Makers of wafer etch tools feed silicon tetrachloride vapour to the chamber and must hold its flow steady while a recipe runs. They need a thermal mass flow controller for the tool's gas panel. It measures the gas, compares it with a 0 to 5 V set point, corrects the flow and reports it as 0 to 5 V. It must shut when power fails.

The vapour arrives at 10 to 26 kPa absolute and leaves toward a chamber below 1 kPa. Moisture turns it into acid and silica, so the wetted space must purge clean, without grease. Service staff open the unit every year or two with hand tools.

It drops into an existing place:
- 1/4 in male face-seal ends (9/16-18), 124 ±0.5 mm over the seals, axis 12.7 mm above the panel
- two M4 screws from below, on a centred diagonal, 69 mm along and 18 mm across
- a cable socket for a 1.6 mm card edge, 2 x 10 contacts at 2.54 mm, keyed at the seventh
- ±15 V supply

The maker is a precision machine shop with a clean assembly bench. Fine assembly is by hand, and its one small press can't form tight corners on deep work. Volume is 3,000 a year.

| Target | Limit |
|---|---|
| Full scale | 100 sccm SiCl4 |
| Linearity, trimmed on nitrogen | 1% of full scale |
| Settling, set points from 2% up | 3 s |
| Zero drift, 10 to 40 °C | 0.1% of full scale per K |
| Gas pressure | 30 bar, proof 45 bar |
| Opens and shuts against | 2 bar nitrogen |
| Overall depth; height | 45 mm; 155 mm |
| Mass | 1.5 kg |
| Power | 3.5 W |
| Push on the card edge | 35 N |
| Works cost | €450 |

## Design

**Ten kilopascals to spend**

1. *Flow and pressure.* 100 sccm of SiCl4 is 100 cm³/min × 7.58 kg/m³, or 0.0126 g/s. At the lowest inlet pressure there are only 10 kPa to drive it, so measuring must cost almost nothing. The same passages must bear 45 bar at proof.

2. *Split the flow.* A heated capillary of 0.5 mm bore and 78 mm length would need about 9 kPa to carry everything at 10 kPa inlet (128μLQ/πd⁴, with μ = 1.0 × 10⁻⁵ Pa·s). That leaves about 1 kPa for the valve, and nothing once the gas's expansion is counted. The capillary therefore takes a sample, and the rest passes a laminar bypass.

3. *A ring gap as bypass.* A bundle of 0.5 mm tubes, 21 mm long, would need about 39 of them, with crevices between that hold moisture. I use one turned plug in a 12 mm bore, with a 0.27 mm gap all round. From the gap's mouth to the second pressure tap is 21 mm.
   - The split is (πDh³/12L) / (πd⁴/128L₂), about 145 to 1, so the sensor sees 0.7 sccm.
   - The gap costs about 64 Pa at 10 kPa inlet.
   - An error of 0.01 mm in the gap moves the split by 11%. The span trimmer must absorb that.

4. *One drilled body.* A 316L block, 76.2 × 38.1 × 25.4 mm, holds ports, bypass and valve seat in straight drillings. Welded tube and blocks would add joints to leak test, against the cost aim. Between the drill points of the inlet duct and the outlet, 1.9 mm of steel remains.

**Keeping the sensor still and at one temperature**

5. *Tube and windings.* The 316L tube is 0.7 mm outside, bent to a loop and laser-welded into a base of the same steel. Two 5 mm nickel-iron windings sit 0.6 mm apart. Gas cools the first and warms the second.

6. *Clamp.* Two equal aluminium halves enclose the loop, with foam round the windings against draughts. Lands on both sides hold the tube at one temperature, which the drift limit asks for. The vees measure 0.9 mm across for a 0.7 mm tube, so epoxy carries the heat and nothing nips the tube.

7. *No outside force.* Board and cover stand on brackets of their own. Only two slack leads run from the sensor to the board: its own, and the valve's, which is taped to the clamp. The sensor's own is soldered, because a changing contact resistance would shift the zero.

**A valve that mustn't rub**

8. *Guidance.* A plunger sliding in its sleeve is simpler, but rubs off particles and sticks at small lifts. Full flow at 10 kPa needs only about 0.08 mm. I hang the plunger on two slotted leaf springs, 0.3 mm thick, with 0.4 mm of air round it in the sleeve.

9. *Shutting.* The closing spring has 0.4 mm wire, 3.6 mm mean diameter and 10 coils, so about 0.48 N/mm. Compressed from 15 to 11.2 mm, it presses the FFKM tip on the nozzle with 1.8 N. Inlet pressure adds to that.

10. *Opening.* The coil has 4,600 turns. At 62 mA, across an effective gap of about 1.2 mm, the field is 0.30 T. Over 53 mm² that pulls 1.9 N. At 82 mA the pull is 3.3 N. The plunger stops on the sleeve after 0.3 mm, with 0.5 mm still open to the pole (0.2 mm with the adjuster fully in), so it can't stick there.

11. *Dry coil.* A 316L sleeve with a 0.8 mm wall keeps gas from the coil. At 45 bar its hoop stress is 4.5 × 5/0.8 = 28 MPa. A thicker wall would widen the magnetic gap.

12. *One clamped stack.* The steel valve block stands 0.2 mm clear of the body, so its four M3 screws load the flux washer and sleeve flange metal to metal. At proof, gas pushes on a 23.8 mm circle with 2.0 kN: 500 N a screw, about 100 MPa.

13. *Adjustment.* The pole's threaded stem moves it 0.3 mm in and 0.4 mm out, between hard stops. That sets gap and preload. A nut locks it.

**The dry side, inside 45 mm of depth**

14. *Upright board.* Valve and sensor stand in line on the body, with the board upright in front of the sensor. Its top is the card edge. An analog circuit does the job that 0 to 5 V signals ask for and avoids a processor's cost. It has trimmers for span, zero, linearity and response.

15. *Cover.* A folded box needs corner seams closed by hand. I choose a can drawn from 0.8 mm aluminium, with upright corners of R6.5 for our press. Four holes in its back reach the trimmers.

16. *Light metal where dry.* Cover, clamp and brackets in steel would add about 0.16 kg and use up most of the 0.2 kg left under the mass limit.

**How each family is made**

- *Body, sensor base, valve block:* milled. The body is electropolished, the base lapped underneath, the block nickel plated.
- *Fittings, plug, nozzle, spacers, tip holder, sleeve, plunger, pole, flux washer:* turned. Threads get reliefs, and fits are cut in one chucking.
- *Sensor clamp:* milled, with rounded pocket corners.
- *Brackets:* sawn from an extruded flat, ends milled to ears. One shape serves front and rear.
- *Leaf springs:* laser-cut, with 0.6 mm slots in 0.3 mm sheet.
- *Closing spring:* coiled. *Sensor tube:* bent. *Foam:* die-cut.
- *Bobbin:* injection moulded, with draft in bore and cheeks.
- *Tip and card guides:* moulded rubber.
- *Cover:* laser-cut blank, drawn in stages, trimmed, pierced, painted.
- *Board:* etched, gold plated and soldered. *Windings and coil:* wound and varnished.
- *Bought:* O-rings, inlet screen, shim, wave washers, pins, terminal strip, screws and lock nut.

**Order of assembly**

1. Weld the bare tube into its base, passivate and leak test. Only then wind it, and close foam and clamp round it.
2. Screw the bypass plug in through the inlet, then fit both fittings. The plug's nose keeps the inlet screen in its seat.
3. Screw the sensor down on two O-rings.
4. Fit the nozzle. Measure it and the cured tip, and pick the shim that leaves both leaves flat when shut.
5. Stack spacer, O-ring, armature, rim washer, closing spring, sleeve, pole, flux washer, coil (its lead already soldered on) and wave washer in the open. Lower the block, drawing the stem in with a key, and tighten from below. Leak test.
6. Fit both brackets and the board, solder the sensor lead and plug in the valve.
7. Set the adjuster for opening at 62 mA, lock it and trim.
8. Push the card guides into the cover, fit it, purge and cap.

**Check against the brief**

- *Panel fit:* met. 124 mm over the seals (±0.5 mm allowed), axis at 12.7 mm, feet and card edge as given.
- *Full scale:* to be tested. The 0.3 mm stroke is over three times the lift needed at 10 kPa.
- *Linearity:* to be tested; estimated at 0.9% when trimmed on nitrogen. The split itself differs by about 2% between the gases.
- *Settling:* missed as the board stands. The estimate is 2.6 s at the 2% set point, but the 3 s limit holds only while the board's 1.9 s lead matches the sensor's lag within about 7%, so up to 1.9 × 1.07 = 2.03 s. That lag is estimated at 1.9 to 2.2 s, and at the far end settling would take about 4.5 s. It must be measured on the first sensors. Before release, the circuit round the board's response trimmer must be worked out so that it sets the lead anywhere in the range they show, matched to each unit's own lag, which adds a timed flow step to the trimming. The model doesn't have this change yet: its board still has the 1.9 s lead.
- *Zero drift:* to be tested; estimated at 0.08% per K. There is no automatic zero.
- *30 and 45 bar:* to be proof tested. The worked stresses are 28 MPa in the sleeve and 100 MPa in the valve screws.
- *2 bar nitrogen:* to be tested. Opening needs 1.8 + 0.2 × 3.1 = 2.4 N, against 3.3 N. The loop may hunt at the lowest set points at such pressures. Its gain there must be worked out before release, and lowered on the board if too high.
- *Shuts without power:* met, by the closing spring: 1.8 N on the seat, 1.6 N with the adjuster fully out.
- *Depth:* met, 40.5 mm of 45 over the cover's screw heads. *Height:* met, 137 mm of 155.
- *Mass:* met, about 1.3 kg of 1.5.
- *Power:* to be tested; estimated under 3 W. The valve takes 0.082 A × 30 V = 2.5 W and the bridge 0.3 W.
- *0 to 5 V signals, ±15 V supply:* to be tested on the first finished boards.
- *Push on the card edge:* met. The bare board would buckle at about 75 N, against a push of 35 N, and the guides steady it further.
- *Purging clean:* to be tested. Notches in the spring spacers and a cross hole in the plunger open the enclosed spaces, but the threads inside the gas space remain crevices. If the purge gas doesn't come out dry, they need vent slots, which the model lacks. Seals and threads go in without grease.
- *Service:* hand tools suffice, but repeated opening isn't shown. Only a new sensor, board or bare coil needs soldering. Fittings, plug and nozzle turn dry, 316L in 316L, and can gall: they need a galling-resistant alloy or surface, not in the model yet.
- *Cost:* not costed. Parts and handwork must be priced at 3,000 a year against the €450. The single drilled body, one-piece bypass, repeated clamp and bracket shapes and analog board serve it.
- *Weak spot in making:* the cover draws with little margin even at R6.5, and much of its blank is trimmed off. That our press can do it isn't shown: each stage's reduction and force must be worked out before tooling, and if they ask too much, the corners made fuller and the brackets' ends trimmed to clear them.

design.py (build123d, millimetres) builds the pieces and their assembly, and ends with product, the parts list, where each made piece names the folder of its shop programs. Its other words: bodies: what moves as one, the first standing still; joins: how the copies of a body hold; joints: a tree, each at 0 in the pose drawn; after: joints that move first; holds_by: the pair that keeps a setting, or hand, or load; flexible: thin and springy; stops: copies that meet at the end of a range; springs: their two ends; order: each copy with the way it comes from, and how far; show: about six seconds of the product at work; comes_out: pulls right out; along: threaded on before the wire is fixed; bends: pressed aside as the other moves; part_of: the larger machine; in_place: wound, tied or threaded where it sits; yearly: how many are made in a year; spec: the ratings, loads, sizes and flows of such a product; harnesses: wires and cables with their ends, holds and runs, cut to length. Part 1 of 2:

FILE: design.py
"""Thermal mass flow controller, 100 sccm SiCl4. Gas enters at +x and leaves under the valve at -x."""
import math

from build123d import *


# Threads: major diameter, pitch, tap drill
UNF_9_16 = (14.29, 1.411, 12.9)
UNF_12 = (5.49, 0.907, 4.6)
M3, M4, M5, M8_FINE = (3, 0.5, 2.5), (4, 0.7, 3.3), (5, 0.8, 4.2), (8, 1, 7)
M3_CLEAR, HEAD_D, HEAD_SUNK = 3.4, 6, 3.2  # hole and counterbore of an M3 cap screw
POINT = 140  # drill point

# Body
BODY_L, BODY_W, BODY_H = 76.2, 38.1, 25.4
AXIS_Z = 12.7
EDGE = 0.2  # edge break
SPOT_D, SPOT_DEEP = 22.5, 0.4
SEAT_X = BODY_L / 2 - SPOT_DEEP
GLAND_D, GLAND_DEEP, GLAND_LEAD = 15.3, 2.7, 0.3  # O-ring 12 x 2
PORT_TAP, PORT_DRILL = 12.1, 14.2
BYPASS_D, ENTRY_X, SHOULDER_X = 12, 20, -8  # the bypass's bore, from the end of the inlet's tap drill to its shoulder
DUCT_TAP, DUCT_L = 7.5, 10  # behind the shoulder
RISER_D, RISER_OFF, RISER_DEEP = 2.5, 6.5, 11  # from the duct up to the valve room
FEET = [(34.5, 9), (-34.5, -9)]  # MFC foot: two M4 on a diagonal, 69 x 18
FOOT_TAP, FOOT_DRILL = 5, 6.1
SCREW_TAP, SCREW_DRILL = 7, 8.5  # blind M3 holes
CORD, SQUEEZED = 1.5, 1.15  # small O-rings, free and fitted

# Fitting: 1/4 male face seal (9/16-18 UNF); z = 0 where the hexagon seats
OVER_SEALS = 124
TIP_Z = OVER_SEALS / 2 - SEAT_X
FIT_AF, FIT_CORNER, FIT_CHAMFER = 19.05, 21.8, 0.8
FIT_HEX = TIP_Z - 15.7
FIT_BORE, NOSE_D, NOSE_L, NOSE_EDGE, NECK_L = 4.6, 12.2, 4.8, 0.8, 2.2
BEAD_D, BEAD_H, BEAD_R = 7.85, 0.4, 0.8
FIT_TURN = (21, 18)  # where the inlet and the outlet hexagon come tight
STUD_L = 9.9  # as the SAE J1926 stud of size 6
SCREEN_D, SCREEN_T, SCREEN_GRIP, SCREEN_LEAD = 8, 1.5, 0.03, 0.2

# Bypass: a plug that a 4 mm key screws out through the inlet; the laminar gap round it splits the flow 145 : 1
BYPASS_GAP, PLUG_PLAY = 0.27, 0.05
PLUG_STUD, PLUG_COLLAR, PLUG_NECK, PLUG_CORE = 6, 1.5, 4, 8
PLUG_BORE, PLUG_CROSS, PLUG_KEY = 4, 3, 4  # the gas leaves through neck and stud
SCREEN_ROOM = 1  # the plug's nose keeps the screen in its seat
PLUG_LAND = ENTRY_X - SHOULDER_X
PLUG_L = SEAT_X - STUD_L - SCREEN_ROOM - SHOULDER_X
PLUG_CROSS_Z = PLUG_COLLAR + PLUG_NECK / 2

# Sensor: a unit of its own, which four screws hold on the body
SENSOR_X, TAP_SPAN = 11, 24
TAP_D, TAP_DEEP, TAP_SEAL_D = 2, 9, 6.4  # pressure taps with O-rings 3 x 1.5
BASE_L, BASE_W, BASE_T, BASE_FLOOR = 34, 24, 6, 5  # the clamp's halves slide in from both sides, in a cross slot
BASE_SCREWS = [(i * TAP_SPAN / 2, j * 9) for i in (-1, 1) for j in (-1, 1)]  # a pair beside each seal
TUBE_D, TUBE_BORE, TUBE_R, TUBE_HOLE, TUBE_LEAD = 0.7, 0.5, 2.5, 0.75, 1.8
TUBE_PROUD = 0.2  # the ends that the laser melts into the base
WINDING_D, WINDING_L, WINDING_GAP = 0.9, 5, 0.6
CLAMP_L, CLAMP_T, CLAMP_H, HEATED_Z = 31, 6, 36, 23
FOAM_L, FOAM_H, FOAM_T, FOAM_R = 14, 12, 3, 2
LAND, CHANNEL_W, CHANNEL_DEEP, CHANNEL_OVER = 2, 5, 1, 2.5  # lands that cool the tube, room for its legs
VEE_W = 0.9  # across the two vees: the tube lies clear, bedded in heat-conducting epoxy
CROSS_X, CROSS_Z, FOOT_X = 11, 31, 4  # screws that join the halves, and each half to the base
PITCH, PIN, PIN_OUT, PIN_TAIL = 2.54, 0.64, 6, 3  # terminal header
HEADER_PLAY, PIN_HOLE = 0.1, 0.6
CLAMP_Z = BODY_H + BASE_FLOOR
CLAMP_FEET = [(i * FOOT_X, i * CLAMP_T / 2) for i in (1, -1)]
TUBE_H = TUBE_PROUD + BASE_FLOOR + HEATED_Z

# Valve; heights count from the top of the body
BLOCK_L, BLOCK_H, BLOCK_GAP = 28, 76, 0.2
VALVE_X = (BLOCK_L - BODY_L) / 2
BLOCK_SCREWS = [(i * 8, j * 14.5) for i in (-1, 1) for j in (-1, 1)]
HEAD_DEEP = 15.4  # counterbores under the body
PLAY = 0.1  # on the diameters of the valve's stack
NOZZLE_SEAL_D, NOZZLE_TAP = 8.4, 7.8  # O-ring 5 x 1.5
NOZZLE_AF, NOZZLE_CORNER, NOZZLE_HEAD, NOZZLE_STUD = 10, 11.4, 2.2, 6.5
NOZZLE_H, ORIFICE, LAND_D, CONE_D = 3.6, 1.5, 2, 5
TIP_D, TIP_T, TIP_BITE = 4, 1.7, 0.05  # the land sinks so far into the rubber
TIP_KEY_D, TIP_KEY_T = 5, 0.9  # undercut that locks the rubber in
HOLDER_AF, HOLDER_CORNER, HOLDER_HEAD, HOLDER_STUD = 7, 7.9, 3, 5
SPIGOT_D, SPIGOT_L, HUB_BORE, SPIGOT_SEAT = 3.95, 9.6, 4, 1.2
SHIM_D, SHIM_T = 8, 0.3  # picked from 0.1 to 0.5 for the measured nozzle and cured tip, so that the leaves lie flat when shut
LEAF_D, LEAF_T, ROOM_D = 20, 0.3, 17.4  # two leaves carry the plunger, which touches nothing
LEAF_OUTER, LEAF_INNER, LEAF_SLOT, LEAF_SWEEP = 8.25, 6.85, 0.6, 108  # three arms, 4.8 N/mm a leaf
SPACER_L, SPACER_VENT = 8, 2  # notches purge the crevice behind the spacers
GROOVE_ID, GROOVE_OD = ROOM_D - PLAY, 23.8  # centres the lower spacer
RIM_WAVE_OD, RIM_WAVE_ID, RIM_WAVE_T, RIM_WAVE_H = 19.8, 17.6, 0.25, 1  # holds the leaves' rims down, so that the flange seats on the body
PLUNGER_D, PLUNGER_L, BOSS_L, COLLAR_D, COLLAR_L = 9.2, 20, 1, 13, 1.2
VENT_D, VENT_Z = 2, 10.5
STROKE, AIR_GAP = 0.3, 0.8  # lift follows current, from 62 mA; full flow needs 0.08 at most
SPRING_D, SPRING_WIRE, SPRING_COILS, SPRING_FREE = 4, 0.4, 10, 15  # 1.8 N on the seat
POCKET_D, POCKET_LEAD, PLUNGER_POCKET, POLE_POCKET = 4.2, 0.5, 6.4, 4  # spring seats
FLANGE_D, FLANGE_H, SLEEVE_D, SLEEVE_BORE, SLEEVE_H = 25.8, 19.8, 11.6, 10, 46
WASHER_T = 6
BOBBIN_D, BOBBIN_L, BOBBIN_CORE = 22.4, 40, 14
BOBBIN_BORE, BOBBIN_MOUTH, CHEEK, CHEEK_RIM, FOOT_CHEEK = 11.8, 12.2, 1.3, 1.1, 2.4  # bore and cheeks with their draft
LUG_X, LUG_W, WIRE_SLOT = 16, 6.5, 1  # the lug keys the bobbin and reaches through the cover's wall, so that its pins stand inside
COIL_PIN_L, COIL_PIN_IN, COIL_PIN_Y = 5, 2.5, 1.8
COIL_D, COIL_BORE_D = 22, 23.5  # with room for a tape wrap and the stub of the bobbin's gate
WAVE_OD, WAVE_ID, WAVE_T, WAVE_H = 18, 12.2, 0.2, 0.8
POLE_D, POLE_GUIDE_D, POLE_GUIDE_L, POLE_GROOVE_Z, POLE_GROOVE_W = 9.95, 11.8, 3.4, 3, 2.15
POLE_IN, POLE_OUT = 0.3, 0.4  # the adjuster's travel, to the sleeve's rim and to the block
LEAD_W, LEAD_H = 7, 32  # the block's slot for the bobbin's lug
SOCKET_AF, SOCKET_DEEP = 2.5, 2.5
STEM_PROUD, NUT_AF, NUT_H = 6, 7.94, 2.5
TIP_SEAT_Z = NOZZLE_H - TIP_BITE
LEAF_Z = TIP_SEAT_Z + HOLDER_HEAD + SHIM_T
PLUNGER_Z = LEAF_Z + SPACER_L + 2 * LEAF_T
CEILING_Z = PLUNGER_Z + BOSS_L + COLLAR_L + STROKE
POLE_Z = PLUNGER_Z + PLUNGER_L + AIR_GAP
SPRING_Z = PLUNGER_Z + PLUNGER_L - PLUNGER_POCKET
SPRING_L = PLUNGER_POCKET + AIR_GAP + POLE_POCKET
BOBBIN_Z = FLANGE_H + WASHER_T
ROOF_Z = BOBBIN_Z + BOBBIN_L + WAVE_H
BLOCK_TOP = BLOCK_GAP + BLOCK_H
POLE_SHOULDER = SLEEVE_H + POLE_IN - POLE_Z
POLE_BODY = ROOF_Z + POLE_GUIDE_L - POLE_OUT - POLE_Z
POLE_L = BLOCK_TOP + STEM_PROUD - POLE_Z

# Cover and board: each on a bracket of its own, so that no force on them reaches the sensor
COVER_X, COVER_L, COVER_H, COVER_R = 14.7, 47.6, 101.6, 4.5
COVER_CORNER = 6.5  # the upright corners, 2 fuller than the top's edge so that the press draws this depth
COVER_T, COVER_Z = 0.8, BODY_H + 0.05  # the rim stands on the body, on its paint
NOTCH_W, NOTCH_H = 8, 31  # for the bobbin's lug
BOARD_Y, BOARD_T, BOARD_TOP = -11.6, 1.6, 137
BOARD_W, BOARD_Z, BOARD_SHOULDER, BOARD_HOLE, BOARD_R = 42, 36, 124, 3.2, 1
TAB_W, FINGERS, KEY_PLACE, KEY_W, KEY_DEEP = 27.6, 10, 7, 2.4, 10.5  # card edge, 2 x 10 at 2.54
GUIDE_L, GUIDE_W, GUIDE_LIP, GUIDE_WEB, GUIDE_END = 9.3, 5.4, 0.8, 1, 2
GUIDE_GRIP = 0.1  # each lip pinches the cover's wall
BRACKET_L, BRACKET_T, BRACKET_EAR, POST_L, POST_H, POST_LEAD = 34.5, 5.6, 6, 23, 24, 1
EAR_X, POST_HOLES = 14.5, [(-9, 15), (9, 15)]
BRACKET_Y = (BOARD_Y - (BOARD_T + BRACKET_T) / 2, BODY_W / 2 - COVER_T - BRACKET_T / 2)
BRACKET_SCREWS = [(COVER_X + i * EAR_X, y) for y in BRACKET_Y for i in (-1, 1)]
TRIMMERS, TRIMMER_HOLE = [(COVER_X + (1.5 - k) * 9, 86) for k in range(4)], 4  # x, z of span, zero, linearity and response

# Wiring: both leads reach the board above the sensor and below the driver's way to the trimmers
LANDING_Z, PAD_PITCH = 78, 3.6  # three plated holes over the sensor take its lead
PH_X, PH_PITCH = -2.5, 2  # the pins of the valve's socket, JST B2B-PH-K
SENSOR_LEAD_D, VALVE_LEAD_D = 1.7, 1.8  # three AWG28 and two AWG26, twisted
HEADER_HOOK, COIL_WRAP, COIL_HOOK = 1.5, 0.9, 1.8  # where the wires are soldered, from the roots of the pins
BEAD_X, TAPE_Z = 11, 32  # on the sensor clamp: epoxy holds the sensor's lead on its top, tape the valve's on its end
SENSOR_BOW, VALVE_BOW = 9, 7  # how far each lead's slack bows out from its hold

UP = (Align.CENTER, Align.CENTER, Align.MIN)


def half_section(points):
    """The face that a turned piece is revolved from: (radius, z) corners."""
    return Face(Wire.make_polygon([(r, 0, z) for r, z in points]))


def cone_of(d):
    return d / 2 / math.tan(math.radians(POINT / 2))


def drilled(*steps):
    """A stepped hole down from z = 0: (diameter, depth) pairs; the last ends in the drill's point."""
    points, top = [(0, 0)], 0
    for d, depth in steps:
        points += [(d / 2, -top), (d / 2, -depth)]
        top = depth
    return Solid.revolve(half_section(points + [(0, -top - cone_of(steps[-1][0]))]), 360, Axis.Z)


def tapped(thread, tap=SCREW_TAP, drill=SCREW_DRILL):
    return drilled((thread[0], tap), (thread[2], drill))


def on_board(x, z):
    """A place of the product in the board's own plane; its part side looks toward +y."""
    return COVER_X - x, z - BOARD_Z


def finger_x(place):
    return (place - (FINGERS + 1) / 2) * PITCH


TOP_SCREWS = [(SENSOR_X + x, y) for x, y in BASE_SCREWS] + BRACKET_SCREWS


def make_body():
    with BuildPart() as body:
        Box(BODY_L, BODY_W, BODY_H, align=UP)
        chamfer(body.edges(), EDGE)
        # ports: spot face, O-ring gland, 9/16-18 UNF
        for side in (1, -1):
            with Locations(Plane((side * SEAT_X, 0, AXIS_Z), z_dir=(side, 0, 0))):
                Cylinder(SPOT_D / 2, SPOT_DEEP, align=UP, mode=Mode.SUBTRACT)
                add(drilled((GLAND_D, GLAND_DEEP), (UNF_9_16[0], PORT_TAP), (UNF_9_16[2], PORT_DRILL)), mode=Mode.SUBTRACT)
                CounterSinkHole(GLAND_D / 2, GLAND_D / 2 + GLAND_LEAD, GLAND_DEEP, 60)
        # bypass bore and duct to the valve
        with Locations(Plane((SEAT_X, 0, AXIS_Z), z_dir=(1, 0, 0))):
            add(drilled((UNF_9_16[2], SEAT_X - ENTRY_X)), mode=Mode.SUBTRACT)
            shoulder = SEAT_X - SHOULDER_X
            add(drilled((BYPASS_D, shoulder), (M8_FINE[0], shoulder + DUCT_TAP), (M8_FINE[2], shoulder + DUCT_L)), mode=Mode.SUBTRACT)
        # sensor taps, and the screws of sensor and brackets
        with Locations((SENSOR_X, 0, BODY_H)), GridLocations(TAP_SPAN, 0, 2, 1):
            add(drilled((TAP_SEAL_D, SQUEEZED), (TAP_D, TAP_DEEP)), mode=Mode.SUBTRACT)
        with Locations(*[(x, y, BODY_H) for x, y in TOP_SCREWS]):
            add(tapped(M3), mode=Mode.SUBTRACT)
        # nozzle seat, riser and flange groove
        with Locations((VALVE_X, 0, BODY_H)):
            add(drilled((NOZZLE_SEAL_D, SQUEEZED), (M5[0], NOZZLE_TAP), (M5[2], BODY_H - AXIS_Z)), mode=Mode.SUBTRACT)
            with Locations((RISER_OFF, 0)):
                add(drilled((RISER_D, RISER_DEEP)), mode=Mode.SUBTRACT)
        with BuildSketch(Plane((VALVE_X, 0, BODY_H))):
            Circle(GROOVE_OD / 2)
            Circle(GROOVE_ID / 2, mode=Mode.SUBTRACT)
        extrude(amount=-SQUEEZED, mode=Mode.SUBTRACT)
        # underside: valve screws and feet
        with Locations(*[Location((VALVE_X + x, y, 0), (180, 0, 0)) for x, y in BLOCK_SCREWS]):
            CounterBoreHole(M3_CLEAR / 2, HEAD_D / 2, HEAD_DEEP)
        with Locations(*[Location((x, y, 0), (180, 0, 0)) for x, y in FEET]):
            add(tapped(M4, FOOT_TAP, FOOT_DRILL), mode=Mode.SUBTRACT)
    return body.part


FLANK = (UNF_9_16[0] - NOSE_D) / 2
BEAD_HALF = math.sqrt(BEAD_R**2 - (BEAD_R - BEAD_H) ** 2)
FIT_FACE = TIP_Z - BEAD_H
FIT_STUD = [(NOSE_D / 2, -STUD_L), (UNF_9_16[0] / 2, FLANK - STUD_L), (UNF_9_16[0] / 2, -GLAND_DEEP - FLANK), (NOSE_D / 2, -GLAND_DEEP), (NOSE_D / 2, 0),
            (FIT_AF / 2, 0), (FIT_CORNER / 2, FIT_CHAMFER)]
FIT_NOSE = [(FIT_CORNER / 2, FIT_HEX - FIT_CHAMFER), (FIT_AF / 2, FIT_HEX), (NOSE_D / 2, FIT_HEX), (NOSE_D / 2, FIT_HEX + NECK_L),
            (UNF_9_16[0] / 2, FIT_HEX + NECK_L + FLANK), (UNF_9_16[0] / 2, TIP_Z - NOSE_L - FLANK), (NOSE_D / 2, TIP_Z - NOSE_L),
            (NOSE_D / 2, FIT_FACE - NOSE_EDGE), (NOSE_D / 2 - NOSE_EDGE, FIT_FACE)]


def hexagon(af):
    """An endless hexagon prism, corners on x."""
    with BuildPart() as prism:
        with BuildSketch():
            RegularPolygon(af / 2, 6, major_radius=False)
        extrude(amount=50, both=True)
    return prism.part


def make_fitting():
    with BuildPart() as fitting:
        revolve(half_section([(0, -STUD_L), *FIT_STUD, *FIT_NOSE, (0, FIT_FACE)]), Axis.Z)
        add(hexagon(FIT_AF), mode=Mode.INTERSECT)
        with Locations((0, 0, TIP_Z - BEAD_R)):
            Torus(BEAD_D / 2, BEAD_R)  # sealing bead
        with Locations(Location((0, 0, -STUD_L), (180, 0, 0))):
            CounterBoreHole(FIT_BORE / 2, SCREEN_D / 2, SCREEN_T)  # seat for the screen
        chamfer(fitting.faces().sort_by(Axis.Z)[0].inner_wires()[0].edges(), SCREEN_LEAD)
    return fitting.part


def make_inlet_screen():
    with BuildPart() as screen:
        Cylinder((SCREEN_D + SCREEN_GRIP) / 2, SCREEN_T, align=UP)
        Hole(FIT_BORE / 2 + 1)
        Cylinder(SCREEN_D / 2, 0.2, align=UP)
        with Locations(*[p for p in GridLocations(1, 1, 5, 5).local_locations if p.position.length < 2.5]):
            Box(0.8, 0.8, 1, mode=Mode.SUBTRACT)  # the mesh, drawn coarse
    return screen.part


def make_tube(outside, bore, length):
    with BuildPart() as tube:
        Cylinder(outside / 2, length, align=UP)
        Hole(bore / 2)
    return tube.part


def stud(thread, start, end, relief):
    """Corners of a male thread, from its shoulder at start to its end: relief, crest, chamfer."""
    way, crest, root = math.copysign(1, end - start), thread[0] / 2, round(thread[0] / 2 - 0.7 * thread[1], 2)
    return [(root, start), (root, start + way * relief), (crest, start + way * (relief + crest - root)), (crest, end - way * (crest - root)), (root, end)]


def key_socket(af, deep):
    """A broached hexagon down from z = 0, in a hole 1 deeper."""
    with BuildPart() as socket:
        add(drilled((af, deep + 1)))
        with BuildSketch():
            RegularPolygon(af / 2 + 0.02, 6, major_radius=False)
        extrude(amount=-deep)
    return socket.part


COLLAR_R, PLUG_R = (BYPASS_D - PLUG_PLAY) / 2, BYPASS_D / 2 - BYPASS_GAP
PLUG_FOOT = [*stud(M8_FINE, 0, -PLUG_STUD, 1.5)[::-1], (COLLAR_R - 0.3, 0), (COLLAR_R, 0.3), (COLLAR_R, PLUG_COLLAR), (PLUG_R, PLUG_COLLAR + PLUG_NECK)]
PLUG_NOSE = [(PLUG_R, PLUG_LAND), (PLUG_CORE / 2, PLUG_LAND + PLUG_R - PLUG_CORE / 2), (PLUG_CORE / 2, PLUG_L - 0.3), (PLUG_CORE / 2 - 0.3, PLUG_L)]
PLUG_DRILL = PLUG_STUD + PLUG_COLLAR + PLUG_NECK


def make_bypass_plug():
    """z = 0 is the face that seats on the body's shoulder."""
    with BuildPart() as plug:
        revolve(half_section([(0, -PLUG_STUD), *PLUG_FOOT, *PLUG_NOSE, (0, PLUG_L)]), Axis.Z)
        with Locations((0, 0, PLUG_COLLAR)):
            add(make_tube(BYPASS_D, PLUG_CORE, PLUG_NECK), mode=Mode.SUBTRACT)
        with Locations(Location((0, 0, -PLUG_STUD), (180, 0, 0))):
            add(drilled((PLUG_BORE, PLUG_DRILL)), mode=Mode.SUBTRACT)
        with Locations(Location((0, 0, PLUG_CROSS_Z), (90, 0, 0))):
            Hole(PLUG_CROSS / 2)
        with Locations((0, 0, PLUG_L)):
            add(key_socket(PLUG_KEY, PLUG_KEY), mode=Mode.SUBTRACT)
    return plug.part


def make_sensor_base():
    with BuildPart() as base:
        Box(BASE_L, BASE_W, BASE_T, align=UP)
        with Locations((0, 0, BASE_FLOOR)):
            Box(CLAMP_L + PLAY, BASE_W, BASE_T, align=UP, mode=Mode.SUBTRACT)
            with GridLocations(TAP_SPAN, 0, 2, 1):
                CounterSinkHole(TUBE_HOLE / 2, TUBE_LEAD / 2, counter_sink_angle=90)
        with Locations(*BASE_SCREWS):
            Hole(M3_CLEAR / 2)
        with Locations(*[Location((x, y, 0), (180, 0, 0)) for x, y in CLAMP_FEET]):
            CounterBoreHole(M3_CLEAR / 2, HEAD_D / 2, HEAD_SUNK)
    return base.part


def make_sensor_tube():
    x = TAP_SPAN / 2
    with BuildPart() as tube:
        with BuildLine():
            FilletPolyline((-x, 0, 0), (-x, 0, TUBE_H), (x, 0, TUBE_H), (x, 0, 0), radius=TUBE_R)
        with BuildSketch(Plane((-x, 0, 0))):
            Circle(TUBE_D / 2)
            Circle(TUBE_BORE / 2, mode=Mode.SUBTRACT)
        sweep()
    return tube.part


def make_sensor_winding():
    return make_tube(WINDING_D, TUBE_D, WINDING_L)


def make_sensor_foam():
    with BuildPart() as foam:
        with BuildSketch():
            RectangleRounded(FOAM_L, FOAM_H, FOAM_R)
        extrude(amount=FOAM_T)
    return foam.part


CHANNEL_X = FOAM_L / 2 + LAND + CHANNEL_W / 2
HEADER_SLOT = (3 * PITCH + HEADER_PLAY, (PITCH + HEADER_PLAY) / 2)


def make_sensor_clamp():
    """One of two equal halves; y = 0 is the face that meets the other."""
    with BuildPart() as clamp:
        Box(CLAMP_L, CLAMP_T, CLAMP_H, align=(Align.CENTER, Align.MIN, Align.MIN))
        with BuildSketch(Plane.XZ):
            with Locations((0, HEATED_Z)):
                RectangleRounded(FOAM_L, FOAM_H, FOAM_R)
        extrude(amount=-FOAM_T, mode=Mode.SUBTRACT)
        with BuildSketch(Plane.XZ):
            with GridLocations(2 * CHANNEL_X, 0, 2, 1):
                RectangleRounded(CHANNEL_W, 2 * (HEATED_Z + CHANNEL_OVER), FOAM_R)
        extrude(amount=-CHANNEL_DEEP, mode=Mode.SUBTRACT)
        with Locations((0, 0, HEATED_Z)):
            Box(HEADER_SLOT[0], 2 * HEADER_SLOT[1], CLAMP_H, align=UP, mode=Mode.SUBTRACT)
            Box(2 * CHANNEL_X, VEE_W, VEE_W, rotation=(45, 0, 0), mode=Mode.SUBTRACT)  # vees for the tube
        with Locations(Location((CROSS_X, CLAMP_T, CROSS_Z), (-90, 0, 0))):
            CounterBoreHole(M3_CLEAR / 2, HEAD_D / 2, HEAD_SUNK)
        with Locations(Location((-CROSS_X, 0, CROSS_Z), (90, 0, 0))):
            Hole(M3[0] / 2)
        with Locations(Location((*CLAMP_FEET[0], 0), (180, 0, 0))):
            add(tapped(M3), mode=Mode.SUBTRACT)
    return clamp.part


NOZZLE_FOOT = [*stud(M5, 0, -NOZZLE_STUD, 1.3)[::-1], (NOZZLE_AF / 2, 0), (NOZZLE_CORNER / 2, 0.4)]
NOZZLE_TOP = [(NOZZLE_CORNER / 2, NOZZLE_HEAD - 0.4), (NOZZLE_AF / 2, NOZZLE_HEAD), (CONE_D / 2, NOZZLE_HEAD), (LAND_D / 2, NOZZLE_H)]


def make_nozzle():
    with BuildPart() as nozzle:
        revolve(half_section([(0, -NOZZLE_STUD), *NOZZLE_FOOT, *NOZZLE_TOP, (0, NOZZLE_H)]), Axis.Z)
        add(hexagon(NOZZLE_AF), mode=Mode.INTERSECT)
        Hole(ORIFICE / 2)
    return nozzle.part


def make_spring_spacer():
    with BuildPart() as spacer:
        add(make_tube(LEAF_D, ROOM_D, SPACER_L))
        with PolarLocations(LEAF_D / 2, 4):
            Box(LEAF_D / 2, SPACER_VENT, SPACER_VENT, align=UP, mode=Mode.SUBTRACT)
    return spacer.part


def make_hub_spacer():
    return make_tube(HOLDER_AF, HUB_BORE, SPACER_L)


def make_guide_spring():
    with BuildPart() as spring:
        with BuildSketch() as slot:
            for radius, sweep_angle in ((LEAF_OUTER, -LEAF_SWEEP), (LEAF_INNER, LEAF_SWEEP)):
                SlotArc(Edge.make_circle(radius, start_angle=min(0, sweep_angle), end_angle=max(0, sweep_angle)), LEAF_SLOT)
            with Locations(((LEAF_OUTER + LEAF_INNER) / 2, 0)):
                Rectangle(LEAF_OUTER - LEAF_INNER, LEAF_SLOT)
        Cylinder(LEAF_D / 2, LEAF_T, align=UP)
        for k in range(3):
            extrude(slot.face().rotate(Axis.Z, 120 * k), LEAF_T, both=True, mode=Mode.SUBTRACT)
        Hole(HUB_BORE / 2)
    return spring.part


SPIGOT_END = HOLDER_HEAD + SPIGOT_L
HOLDER_L = SPIGOT_END + HOLDER_STUD
TIP_HOLDER = [(HOLDER_AF / 2, 0), (HOLDER_CORNER / 2, 0.3), (HOLDER_CORNER / 2, HOLDER_HEAD - 0.3), (HOLDER_AF / 2, HOLDER_HEAD), (SPIGOT_D / 2, HOLDER_HEAD),
              (SPIGOT_D / 2, SPIGOT_END), *stud(M3, SPIGOT_END, HOLDER_L, 0.9)]


def make_valve_tip():
    with BuildPart() as tip:
        Cylinder(TIP_D / 2, TIP_T, align=UP)
        with Locations((0, 0, TIP_T - TIP_KEY_T)):
            Cylinder(TIP_KEY_D / 2, TIP_KEY_T, align=UP)
    return tip.part


def make_tip_holder():
    with BuildPart() as holder:
        revolve(half_section([(0, 0), *TIP_HOLDER, (0, HOLDER_L)]), Axis.Z)
        add(hexagon(HOLDER_AF), mode=Mode.INTERSECT)
        add(make_valve_tip(), mode=Mode.SUBTRACT)
    return holder.part


PLUNGER_FOOT = [(HOLDER_AF / 2, 0), (HOLDER_AF / 2, BOSS_L), (COLLAR_D / 2, BOSS_L)]
PLUNGER_TOP = [(COLLAR_D / 2, BOSS_L + COLLAR_L), (PLUNGER_D / 2, BOSS_L + COLLAR_L), (PLUNGER_D / 2, PLUNGER_L - EDGE), (PLUNGER_D / 2 - EDGE, PLUNGER_L)]


def make_plunger():
    with BuildPart() as plunger:
        revolve(half_section([(0, 0), *PLUNGER_FOOT, *PLUNGER_TOP, (0, PLUNGER_L)]), Axis.Z)
        with Locations((0, 0, PLUNGER_L)):
            CounterBoreHole(M3[2] / 2, POCKET_D / 2, PLUNGER_POCKET)  # spring seat; the hole vents it
        with Locations(Rot(180, 0, 0)):
            CounterBoreHole(M3[0] / 2, HUB_BORE / 2, SPIGOT_SEAT, SCREW_TAP)
        with Locations(Location((0, 0, VENT_Z), (90, 0, 0))):
            Hole(VENT_D / 2)  # vent and tommy hole
    return plunger.part


def make_closing_spring():
    return make_tube(SPRING_D, SPRING_D - 2 * SPRING_WIRE, SPRING_L)  # the room that its coils take


STEP_Z, SEAT_R = PLUNGER_Z + RIM_WAVE_H, (LEAF_D + PLAY) / 2
SLEEVE_OUT = [(FLANGE_D / 2, 0), (FLANGE_D / 2, FLANGE_H - 0.3), (FLANGE_D / 2 - 0.3, FLANGE_H), (SLEEVE_D / 2, FLANGE_H), (SLEEVE_D / 2, SLEEVE_H)]
SLEEVE_MOUTH = [(SLEEVE_BORE / 2 + 0.45, SLEEVE_H), (SLEEVE_BORE / 2, SLEEVE_H - 1.7)]  # 15 degrees, for the pole's O-ring
SLEEVE_ROOM = [(SLEEVE_BORE / 2, CEILING_Z + 0.3), (SLEEVE_BORE / 2 + 0.3, CEILING_Z), (ROOM_D / 2, CEILING_Z), (ROOM_D / 2, STEP_Z),
               (SEAT_R, STEP_Z), (SEAT_R, 0.5), (SEAT_R + EDGE, 0)]


def make_sleeve():
    with BuildPart() as sleeve:
        revolve(half_section(SLEEVE_OUT + SLEEVE_MOUTH + SLEEVE_ROOM), Axis.Z)
    return sleeve.part


def make_flux_washer():
    with BuildPart() as washer:
        add(make_tube(FLANGE_D, BOBBIN_BORE, WASHER_T))
        chamfer(washer.edges().filter_by(GeomType.CIRCLE), EDGE)
    return washer.part


COIL_PINS = [(LUG_X - COIL_PIN_IN, j * COIL_PIN_Y, FOOT_CHEEK / 2) for j in (-1, 1)]


def make_bobbin():
    foot = [(BOBBIN_BORE / 2, BOBBIN_L / 2), (BOBBIN_MOUTH / 2, 0), (BOBBIN_D / 2, 0), (BOBBIN_D / 2, FOOT_CHEEK - CHEEK + CHEEK_RIM), (BOBBIN_CORE / 2, FOOT_CHEEK)]
    head = [(BOBBIN_CORE / 2, BOBBIN_L - CHEEK), (BOBBIN_D / 2, BOBBIN_L - CHEEK_RIM), (BOBBIN_D / 2, BOBBIN_L), (BOBBIN_MOUTH / 2, BOBBIN_L)]
    along = (Align.MAX, Align.CENTER, Align.MIN)
    with BuildPart() as bobbin:
        revolve(half_section(foot + head), Axis.Z)
        with Locations((LUG_X, 0, 0)):
            Box(LUG_X - BOBBIN_CORE / 2, LUG_W, foot[3][1], align=along)
        with Locations((LUG_X, 0, FOOT_CHEEK - WIRE_SLOT)):
            Box(LUG_X - BOBBIN_CORE / 2, WIRE_SLOT, WIRE_SLOT, align=along, mode=Mode.SUBTRACT)
        with Locations(*[Location(place, (0, 90, 0)) for place in COIL_PINS]):
            Box(PIN_HOLE, PIN_HOLE, COIL_PIN_IN, align=UP, mode=Mode.SUBTRACT)
    return bobbin.part


def make_coil():
    return make_tube(COIL_D, BOBBIN_CORE, BOBBIN_L - FOOT_CHEEK - CHEEK)


POLE_END = [(POLE_D / 2 - 0.3, 0), (POLE_D / 2, 0.3), (POLE_D / 2, POLE_SHOULDER), (SLEEVE_D / 2, POLE_SHOULDER)]
POLE_STEM = [(SLEEVE_D / 2, POLE_BODY - 0.5), (SLEEVE_D / 2 - 0.5, POLE_BODY), *stud(UNF_12, POLE_BODY, POLE_L, 1.5)]
POLE_GROOVE_D = SLEEVE_BORE - 2 * SQUEEZED


def make_pole():
    with BuildPart() as pole:
        revolve(half_section([(0, 0), *POLE_END, *POLE_STEM, (0, POLE_L)]), Axis.Z)
        with Locations((0, 0, POLE_GROOVE_Z)):
            add(make_tube(SLEEVE_BORE, POLE_GROOVE_D, POLE_GROOVE_W), mode=Mode.SUBTRACT)  # O-ring 7.5 x 1.5
        with Locations(Rot(180, 0, 0)):
            CounterSinkHole(POCKET_D / 2, POCKET_D / 2 + POCKET_LEAD, POLE_POCKET, 90)
        with Locations((0, 0, POLE_L)):
            add(key_socket(SOCKET_AF, SOCKET_DEEP), mode=Mode.SUBTRACT)
    return pole.part


BLOCK_BORES = [(FLANGE_D + PLAY, BOBBIN_Z - BLOCK_GAP), (COIL_BORE_D, ROOF_Z - BLOCK_GAP), (POLE_GUIDE_D, ROOF_Z + POLE_GUIDE_L - BLOCK_GAP)]


def make_valve_block():
    with BuildPart() as block:
        Box(BLOCK_L, BODY_W, BLOCK_H, align=UP)
        chamfer(block.edges(), EDGE)
        for d, depth in BLOCK_BORES:
            Cylinder(d / 2, depth, align=UP, mode=Mode.SUBTRACT)
        Hole(UNF_12[0] / 2)
        with Locations(*[Location((x, y, 0), (180, 0, 0)) for x, y in BLOCK_SCREWS]):
            add(tapped(M3), mode=Mode.SUBTRACT)
        with BuildSketch(Plane.YZ):
            SlotOverall(2 * LEAD_H, LEAD_W, rotation=90)
        extrude(amount=BLOCK_L / 2, mode=Mode.SUBTRACT)
    return block.part


def make_bracket():
    with BuildPart() as bracket:
        Box(POST_L, BRACKET_T, POST_H, align=UP)
        chamfer(bracket.edges().group_by(Axis.Z)[-1].filter_by(Axis.X), POST_LEAD)  # leads the cover on
        Box(BRACKET_L, BRACKET_T, BRACKET_EAR, align=UP)
        with GridLocations(2 * EAR_X, 0, 2, 1):
            Hole(M3_CLEAR / 2)
        with Locations(Plane.XZ), Locations(*POST_HOLES):
            Hole(M3[0] / 2)
    return bracket.part


SLOT_L, SLOT_W = TAB_W + 2 * GUIDE_WEB, BOARD_T + 2 * GUIDE_WEB
TRIMMER_HOLES = [(x - COVER_X, z - COVER_Z) for x, z in TRIMMERS]


def can(inset, below=0):
    """The cover's outer form, or what lies inset from it."""
    with BuildPart() as form:
        with BuildSketch(Plane.XY.offset(-below)):
            RectangleRounded(COVER_L - 2 * inset, BODY_W - 2 * inset, COVER_CORNER - inset)
        extrude(amount=COVER_H - inset + below)
        fillet(form.edges().group_by(Axis.Z)[-1], COVER_R - inset)
    return form.part


def make_cover():
    with BuildPart() as cover:
        add(can(0))
        add(can(COVER_T), mode=Mode.SUBTRACT)
        with Locations((0, BOARD_Y, COVER_H)):
            Box(SLOT_L, SLOT_W, 4 * COVER_T, mode=Mode.SUBTRACT)
        with BuildSketch(Plane.YZ.offset(-COVER_L / 2)):
            SlotOverall(2 * NOTCH_H, NOTCH_W, rotation=90)
        extrude(amount=2 * COVER_T, mode=Mode.SUBTRACT)
        with Locations(*[Location((x, BODY_W / 2, z), (90, 0, 0)) for x, z in POST_HOLES]):
            Hole(M3_CLEAR / 2, 2 * COVER_T)
        with Locations(*[Location((x, BODY_W / 2, z), (90, 0, 0)) for x, z in TRIMMER_HOLES]):
            Hole(TRIMMER_HOLE / 2, 2 * COVER_T)  # a driver reaches the trimmers from behind
    return cover.part


def make_card_guide():
    """x = 0 is the edge of the tab, z = 0 the top of the cover."""
    with BuildPart() as guide:
        with Locations(*[(GUIDE_END, 0, (k * (COVER_T + GUIDE_LIP - GUIDE_GRIP) - COVER_T) / 2) for k in (-1, 1)]):
            Box(GUIDE_L, GUIDE_W, GUIDE_LIP + GUIDE_GRIP, align=(Align.MAX, Align.CENTER, Align.CENTER))
        fillet(guide.edges().filter_by(Axis.Z).group_by(Axis.X)[-1], 1)
        with Locations((GUIDE_WEB, 0, -COVER_T / 2)):
            Box(GUIDE_L - GUIDE_END + GUIDE_WEB, SLOT_W, COVER_T, align=(Align.MAX, Align.CENTER, Align.CENTER))
        Box(GUIDE_L, BOARD_T, GUIDE_L, align=(Align.MAX, Align.CENTER, Align.CENTER), mode=Mode.SUBTRACT)
    return guide.part


BOARD_HOLES = [on_board(COVER_X + x, BODY_H + z) for x, z in POST_HOLES]


def board_outline():
    with BuildSketch() as outline:
        Rectangle(BOARD_W, BOARD_SHOULDER - BOARD_Z, align=(Align.CENTER, Align.MIN))
        Rectangle(TAB_W, BOARD_TOP - BOARD_Z, align=(Align.CENTER, Align.MIN))
        fillet(outline.vertices(), BOARD_R)
        with Locations((finger_x(KEY_PLACE), BOARD_TOP - BOARD_Z)):
            SlotOverall(2 * KEY_DEEP, KEY_W, rotation=90, mode=Mode.SUBTRACT)
    return outline.face()


def make_board():
    with BuildPart() as board:
        extrude(board_outline(), BOARD_T, dir=(0, 0, 1))
        with Locations(*BOARD_HOLES):
            Hole(BOARD_HOLE / 2)
    return board.part


# Bought parts


def make_o_ring(bore, cord):
    with BuildPart() as ring:
        Torus((bore + cord) / 2, cord / 2)
    return ring.part


def make_cap_screw(length):
    with BuildPart() as screw:
        revolve(half_section([(0, -length), (1.15, -length), (1.5, 0.35 - length), (1.5, 0), (2.75, 0), (2.75, 2.7), (2.5, 3), (0, 3)]), Axis.Z)
        with BuildSketch(Plane.XY.offset(3)):
            RegularPolygon(1.25, 6, major_radius=False)
        extrude(amount=-1.65, mode=Mode.SUBTRACT)
    return screw.part


def make_pan_screw(length):
    with BuildPart() as screw:
        Cylinder(2.8, 2.4, align=UP)
        fillet(screw.edges().sort_by(Axis.Z)[-1], 1.3)
        Cylinder(1.5, length, align=(Align.CENTER, Align.CENTER, Align.MAX))
        with Locations(Location((0, 0, 2.4)), Location((0, 0, 2.4), (0, 0, 90))):
            Box(3, 0.7, 2.8, mode=Mode.SUBTRACT)
    return screw.part


def make_lock_nut():
    r = NUT_AF / 2
    with BuildPart() as nut:
        revolve(half_section([(0, 0), (r - 0.1, 0), (r + 0.7, 0.45), (r + 0.7, NUT_H - 0.45), (r - 0.1, NUT_H), (0, NUT_H)]), Axis.Z)
        add(hexagon(NUT_AF), mode=Mode.INTERSECT)
        Hole(UNF_12[0] / 2)
    return nut.part


def make_wave_washer(outside, bore, thickness, height):
    rise, turns = (height - thickness) / 2, [math.radians(10 * i) for i in range(36)]
    rims = [Edge.make_spline([(d / 2 * math.cos(a), d / 2 * math.sin(a), rise + rise * math.cos(3 * a)) for a in turns], periodic=True) for d in (bore, outside)]
    with BuildPart() as washer:
        extrude(Face.make_surface_from_curves(*rims), amount=thickness, dir=(0, 0, 1))
    return washer.part


def make_coil_pin():
    with BuildPart() as pin:
        Box(PIN, PIN, COIL_PIN_L, align=UP)
    return pin.part


def make_header_pins():
    with BuildPart() as pins:
        with Locations(*[(k * PITCH, 0, -PIN_TAIL) for k in (-1, 0, 1)]):
            Box(PIN, PIN, PIN_TAIL + PITCH + PIN_OUT, align=UP)
    return pins.part


def make_header_bar():
    with BuildPart() as bar:
        Box(3 * PITCH, PITCH, PITCH, align=UP)
        with GridLocations(PITCH, 0, 3, 1):
            Box(PIN_HOLE, PIN_HOLE, PITCH, align=UP, mode=Mode.SUBTRACT)
    return bar.part


def valve(z):
    return Pos(VALVE_X, 0, BODY_H + z)


HEADER_Z = CLAMP_Z + CLAMP_H - PITCH
BOARD_FACE = BOARD_Y + BOARD_T / 2

if __name__ == "__main__":
    inlet, outlet = Pos(SEAT_X, 0, AXIS_Z) * Rot(0, 90, 0), Pos(-SEAT_X, 0, AXIS_Z) * Rot(0, -90, 0)
    sensor = Pos(SENSOR_X, 0, BODY_H)
    halves = [sensor * Pos(0, 0, BASE_FLOOR) * Rot(0, 0, turn) for turn in (0, 180)]
    to_back, to_right, down = Rot(-90, 0, 0), Rot(0, 90, 0), Rot(180, 0, 0)
    fitting, clamp, foam, winding, guide = make_fitting(), make_sensor_clamp(), make_sensor_foam(), make_sensor_winding(), make_card_guide()
    spacer, leaf, pin, bracket = make_spring_spacer(), make_guide_spring(), make_coil_pin(), make_bracket()
    long_screw, screw, short_screw, pan_screw = make_cap_screw(16), make_cap_screw(10), make_cap_screw(8), make_pan_screw(6)
    port_ring, tap_ring = make_o_ring(12, 2), make_o_ring(3, CORD)
    assembly = Compound(children=[
        make_body(),  # Body-1
        inlet * Rot(0, 0, 30 - FIT_TURN[0]) * fitting,  # Fitting-1
        outlet * Rot(0, 0, 30 + FIT_TURN[1]) * fitting,  # Fitting-2
        *[port * Pos(0, 0, -GLAND_DEEP / 2) * port_ring for port in (inlet, outlet)],  # Port O-ring
        inlet * Pos(0, 0, -STUD_L) * make_inlet_screen(),  # Inlet screen-1

        Pos(SHOULDER_X, 0, AXIS_Z) * to_right * make_bypass_plug(),  # Bypass plug-1
        *[sensor * Pos(i * TAP_SPAN / 2, 0, -SQUEEZED / 2) * tap_ring for i in (-1, 1)],  # Sensor O-ring
        sensor * make_sensor_base(),  # Sensor base-1
        sensor * Pos(0, 0, -TUBE_PROUD) * make_sensor_tube(),  # Sensor tube-1
        *[half * Pos(WINDING_GAP / 2, 0, HEATED_Z) * to_right * winding for half in halves],  # Sensor winding
        *[half * Pos(0, 0, HEATED_Z) * to_back * foam for half in halves],  # Sensor foam
        *[half * clamp for half in halves],  # Sensor clamp
        Pos(SENSOR_X, 0, HEADER_Z) * make_header_bar(),  # Header bar-1
        Pos(SENSOR_X, 0, HEADER_Z) * make_header_pins(),  # Header pins-1
        *[half * Pos(CROSS_X, CLAMP_T - HEAD_SUNK, CROSS_Z) * to_back * short_screw for half in halves],  # Clamp screw
        *[sensor * Pos(x, y, HEAD_SUNK) * down * short_screw for x, y in CLAMP_FEET],  # Base screw
        *[sensor * Pos(x, y, BASE_FLOOR) * screw for x, y in BASE_SCREWS],  # Sensor screw
        valve(-SQUEEZED / 2) * make_o_ring(5, CORD),  # Nozzle O-ring-1
        valve(0) * Rot(0, 0, 30) * make_nozzle(),  # Nozzle-1
        valve(-SQUEEZED / 2) * make_o_ring(LEAF_D, CORD),  # Flange O-ring-1
        *[valve(z) * spacer for z in (-SQUEEZED, LEAF_Z + LEAF_T)],  # Spring spacer
        valve(TIP_SEAT_Z) * make_valve_tip(),  # Valve tip-1
        valve(TIP_SEAT_Z) * make_tip_holder(),  # Tip holder-1
        valve(LEAF_Z - SHIM_T) * make_tube(SHIM_D, HUB_BORE, SHIM_T),  # Shim-1
        *[valve(z) * leaf for z in (LEAF_Z, PLUNGER_Z - LEAF_T)],  # Guide spring
        valve(LEAF_Z + LEAF_T) * make_hub_spacer(),  # Hub spacer-1
        valve(PLUNGER_Z) * make_wave_washer(RIM_WAVE_OD, RIM_WAVE_ID, RIM_WAVE_T, RIM_WAVE_H),  # Rim washer-1
        valve(PLUNGER_Z) * make_plunger(),  # Plunger-1
        valve(SPRING_Z) * make_closing_spring(),  # Closing spring-1
        valve(0) * make_sleeve(),  # Sleeve-1
        valve(FLANGE_H) * make_flux_washer(),  # Flux washer-1
        valve(BOBBIN_Z) * make_bobbin(),  # Bobbin-1
        *[valve(BOBBIN_Z) * Pos(place) * to_right * pin for place in COIL_PINS],  # Coil pin
        valve(BOBBIN_Z + FOOT_CHEEK) * make_coil(),  # Coil-1
        valve(BOBBIN_Z + BOBBIN_L) * make_wave_washer(WAVE_OD, WAVE_ID, WAVE_T, WAVE_H),  # Wave washer-1
        valve(POLE_Z) * make_pole(),  # Pole-1
        valve(POLE_Z + POLE_GROOVE_Z + POLE_GROOVE_W / 2) * make_o_ring(7.5, CORD),  # Pole O-ring-1
        valve(BLOCK_GAP) * make_valve_block(),  # Valve block-1
        valve(BLOCK_TOP) * make_lock_nut(),  # Lock nut-1
        *[Pos(VALVE_X + x, y, HEAD_DEEP) * down * long_screw for x, y in BLOCK_SCREWS],  # Valve screw
        *[Pos(COVER_X, y, BODY_H) * bracket for y in BRACKET_Y],  # Bracket
        *[Pos(x, y, BODY_H + BRACKET_EAR) * screw for x, y in BRACKET_SCREWS],  # Bracket screw
        Plane((COVER_X, BOARD_FACE - BOARD_T, BOARD_Z), x_dir=(-1, 0, 0), z_dir=(0, 1, 0)).location * make_board(),  # Board-1
        *[Pos(COVER_X + x, BOARD_FACE, BODY_H + z) * to_back * pan_screw for x, z in POST_HOLES],  # Board screw
        Pos(COVER_X, 0, COVER_Z) * make_cover(),  # Cover-1
        *[Pos(COVER_X, BOARD_Y, COVER_Z + COVER_H) * Rot(0, 0, turn) * Pos(TAB_W / 2, 0, 0) * guide for turn in (0, 180)],  # Card guide
        *[Pos(COVER_X + x, BODY_W / 2, BODY_H + z) * to_back * pan_screw for x, z in POST_HOLES],  # Cover screw
    ])


def copies(name, count):
    return [f"{name}-{k + 1}" for k in range(count)]


def made(folder, material, finish, *threads, **more):
    return {"folder": folder, "material": material, "finish": finish, **({"threads": threads} if threads else {}), **more}


def thread(kind, male, start, end):
    start, end = [p if isinstance(p, tuple) else (0, 0, p) for p in (start, end)]
    return {"male": male, "d": kind[0], "pitch": kind[1], "from": start, "to": end}


def o_ring(size):
    return {"bought": f"ORING {size}", "material": "rubber FFKM", "finish": "black rubber"}


def wire_end(copy, by, at, out, **more):
    return {"on": copy, "by": by, "at": at, "out": out, **more}


def tail(name, after, net, wire, winding, pin, length, *points):
    """One end of a winding's own enamelled wire, from its last turn to the pin that it is wrapped and soldered on."""
    kind, d, amps = wire
    return {"name": name, "after": after, "ends": {"winding": winding, "pin": pin}, "runs": [{"via": ["winding", length, *points, "pin"], "dressed": bool(points)}],
            "cables": [{"kind": kind, "d": d, "from": "winding", "to": "pin", "cores": [[net, "1", "1", "orange", amps]]}]}


def put(names, way, travel):
    return {"put": [names] if isinstance(names, str) else names, "from": way, "travel": travel}


# the magnetic stainless is bought as annealed solenoid bar, the 316 of the springs as spring-hard wire and strip
WET, MAGNETIC, SPRINGY, STEEL = "stainless steel 316L", "stainless steel 430", "stainless steel 316", "stainless steel"
ABOVE, BELOW, RIGHT, LEFT, BACK, FRONT = (0, 0, 1), (0, 0, -1), (1, 0, 0), (-1, 0, 0), (0, 1, 0), (0, -1, 0)
WINDING_TOP = CLAMP_Z + HEATED_Z + WINDING_D / 2
TURN_IN, TURN_OUT = [round(way / UNF_12[1] * 360) for way in (-POLE_IN, POLE_OUT)]
UNLOCK = 180  # degrees that the nut is run back to free the whole adjustment
VALVE_AXIS = {"at": (VALVE_X, 0, BODY_H + BLOCK_TOP), "axis": ABOVE}
LUG_END, CHEEK_Z = VALVE_X + LUG_X, BODY_H + BOBBIN_Z + FOOT_CHEEK
COIL_PIN_Z, SLOT_Z = CHEEK_Z - FOOT_CHEEK / 2, CHEEK_Z - 0.7 * WIRE_SLOT
CLAMP_TOP, CLAMP_END = CLAMP_Z + CLAMP_H, SENSOR_X - CLAMP_L / 2
BEAD = (SENSOR_X + BEAD_X, CLAMP_T - SENSOR_LEAD_D, CLAMP_TOP + SENSOR_LEAD_D / 2)
TAPE = (CLAMP_END - VALVE_LEAD_D / 2, 0, CLAMP_Z + TAPE_Z)
SENSOR_LOOP = [(BEAD[0] + SENSOR_BOW, BEAD[1], (BEAD[2] + LANDING_Z) / 2), (*BEAD[:2], LANDING_Z), (SENSOR_X, BOARD_FACE + SENSOR_BOW, LANDING_Z)]
VALVE_LOOP = [(CLAMP_END, VALVE_BOW / 2, CLAMP_TOP + VALVE_BOW / 2), (PH_X, VALVE_BOW, LANDING_Z - VALVE_BOW / 2)]
BRIDGE_AMPS, COIL_AMPS = 0.01, 0.082
HEATER_WIRE, COIL_WIRE = ("1x0.0003 enamelled nickel-iron wire", 0.03, BRIDGE_AMPS), ("1x0.018 enamelled copper wire", 0.17, COIL_AMPS)

product = {
    "name": "Thermal mass flow controller, 100 sccm SiCl4",
    "yearly": 3000,
    "part_of": "gas panel of a wafer etch tool",
    "pieces": {
        "Body": made("body", WET, STEEL, *[thread(UNF_9_16, False, (s * (SEAT_X - GLAND_DEEP), 0, AXIS_Z), (s * (SEAT_X - PORT_TAP), 0, AXIS_Z)) for s in (1, -1)],
                     thread(M5, False, (VALVE_X, 0, BODY_H - SQUEEZED), (VALVE_X, 0, BODY_H - NOZZLE_STUD)),
                     thread(M8_FINE, False, (SHOULDER_X, 0, AXIS_Z), (SHOULDER_X - DUCT_TAP, 0, AXIS_Z)),
                     *[thread(M4, False, (x, y, 0), (x, y, FOOT_TAP)) for x, y in FEET]),
        "Fitting": made("fitting", WET, "polished stainless steel", thread(UNF_9_16, True, -STUD_L, -GLAND_DEEP), thread(UNF_9_16, True, TIP_Z - NOSE_L, FIT_HEX + NECK_L)),
        "Bypass plug": made("bypass_plug", WET, STEEL, thread(M8_FINE, True, -PLUG_STUD, -1.5)),
        "Sensor base": made("sensor_base", WET, STEEL),
        "Sensor tube": made("sensor_tube", WET, STEEL),
        "Sensor foam": made("sensor_foam", "foam", "white foam"),
        "Sensor clamp": made("sensor_clamp", "aluminium 6061-T6", "plain aluminium"),
        "Nozzle": made("nozzle", WET, STEEL, thread(M5, True, -NOZZLE_STUD, -1.3)),
        "Spring spacer": made("spring_spacer", WET, STEEL),
        "Hub spacer": made("hub_spacer", WET, STEEL),
        "Guide spring": made("guide_spring", SPRINGY, STEEL, flexible=True),
        "Tip holder": made("tip_holder", WET, STEEL, thread(M3, True, HOLDER_L, SPIGOT_END + 0.9)),
        "Valve tip": made("valve_tip", "rubber FFKM", "black rubber"),
        "Plunger": made("plunger", MAGNETIC, STEEL, thread(M3, False, SPIGOT_SEAT, SCREW_TAP)),
        "Closing spring": made("closing_spring", SPRINGY, STEEL),
        "Sleeve": made("sleeve", WET, STEEL),
        "Flux washer": made("flux_washer", "mild steel S235", "nickel"),
        "Bobbin": made("bobbin", "PBT-GF30", "black plastic"),
        "Coil": made("coil", "copper winding", "copper"),
        "Pole": made("pole", MAGNETIC, STEEL, thread(UNF_12, True, POLE_L, POLE_BODY + 1.5)),
        "Valve block": made("valve_block", "mild steel S235", "brushed nickel", thread(UNF_12, False, BLOCK_BORES[-1][1], BLOCK_H)),
        "Bracket": made("bracket", "aluminium 6063-T6", "plain aluminium"),
        "Board": made("board", "FR4", "green"),
        "Cover": made("cover", "aluminium 3003-H14", "gloss black paint"),
        "Card guide": made("card_guide", "rubber EPDM", "black rubber"),
        "Port O-ring": o_ring("12x2"),
        "Sensor O-ring": o_ring("3x1.5"),
        "Nozzle O-ring": o_ring("5x1.5"),
        "Flange O-ring": o_ring("20x1.5"),
        "Pole O-ring": o_ring("7.5x1.5"),
        "Inlet screen": {"bought": "rimmed mesh filter screen 8 x 1.5, 316L, 40 um", "material": WET, "finish": STEEL, "grams": 0.2},
        # only the wire is bought: a shuttle takes about 200 turns through the loop of the welded, passivated and varnished tube; the pair is matched to 0.3 %
        "Sensor winding": {"bought": "enamelled nickel-iron heater wire 0.02, 290 ohm, 10 mA", "material": "nickel-iron wire", "finish": "copper", "grams": 0.01, "flexible": True},
        "Header bar": {"bought": "solder terminal strip, 3 square pins at 2.54", "material": "pa6 or pbt, glass-filled", "finish": "black plastic", "grams": 0.06},
        "Header pins": {"bought": "solder terminal strip, 3 square pins at 2.54", "material": "brass, gold flash", "finish": "gold", "grams": 0.12},
        "Coil pin": {"bought": "square terminal pin 0.64 x 5", "material": "phosphor bronze, tinned", "finish": "tin", "grams": 0.02},
        "Shim": {"bought": "shim ring DIN 988 4 x 8 x 0.3, stainless steel 316", "material": SPRINGY, "finish": STEEL, "grams": 0.09},
        "Rim washer": {"bought": "wave spring washer 19.8 x 17.6 x 0.25, stainless steel 316, 10 N", "material": SPRINGY, "finish": STEEL, "grams": 0.13, "flexible": True},
        "Wave washer": {"bought": "wave spring washer 12 x 18 x 0.2, for 12 mm shaft, 25 N", "material": "spring steel", "finish": "bright steel", "grams": 0.22, "flexible": True},
        "Lock nut": {"bought": "thin hexagon nut No. 12-28 UNF, 5/16 across flats", "material": "stainless steel 304", "finish": STEEL, "grams": 0.6,
                     "threads": [thread(UNF_12, False, 0, NUT_H)]},
        "Clamp screw": {"bought": "ISO4762 M3x8", "finish": STEEL},
        "Base screw": {"bought": "ISO4762 M3x8", "finish": STEEL},
        "Sensor screw": {"bought": "ISO4762 M3x10", "finish": STEEL},
        "Bracket screw": {"bought": "ISO4762 M3x10", "finish": STEEL},
        "Valve screw": {"bought": "ISO4762 M3x16", "finish": STEEL},
        "Board screw": {"bought": "ISO7045 M3x6", "finish": STEEL},
        "Cover screw": {"bought": "ISO7045 M3x6", "finish": STEEL},
    },
    "bodies": {"frame": ["Body-1"], "plunger": ["Plunger-1", "Tip holder-1", "Valve tip-1", "Shim-1", "Hub spacer-1"], "pole": ["Pole-1", "Pole O-ring-1"], "nut": ["Lock nut-1"]},
    "joins": [
        ["Inlet screen-1", "Fitting-1", "press"], ["Sensor tube-1", "Sensor base-1", "weld"], *[["Sensor tube-1", name, "glue"] for name in copies("Sensor clamp", 2)],
        ["Header bar-1", "Sensor clamp-1", "glue"], ["Header pins-1", "Header bar-1", "press"], ["Valve tip-1", "Tip holder-1", "overmould"],
        *[[name, "Bobbin-1", "press"] for name in copies("Coil pin", 2)],
        *[[name, "Sensor tube-1", "glue"] for name in copies("Sensor winding", 2)], ["Coil-1", "Bobbin-1", "glue"],  # wound on tight and varnished
    ],
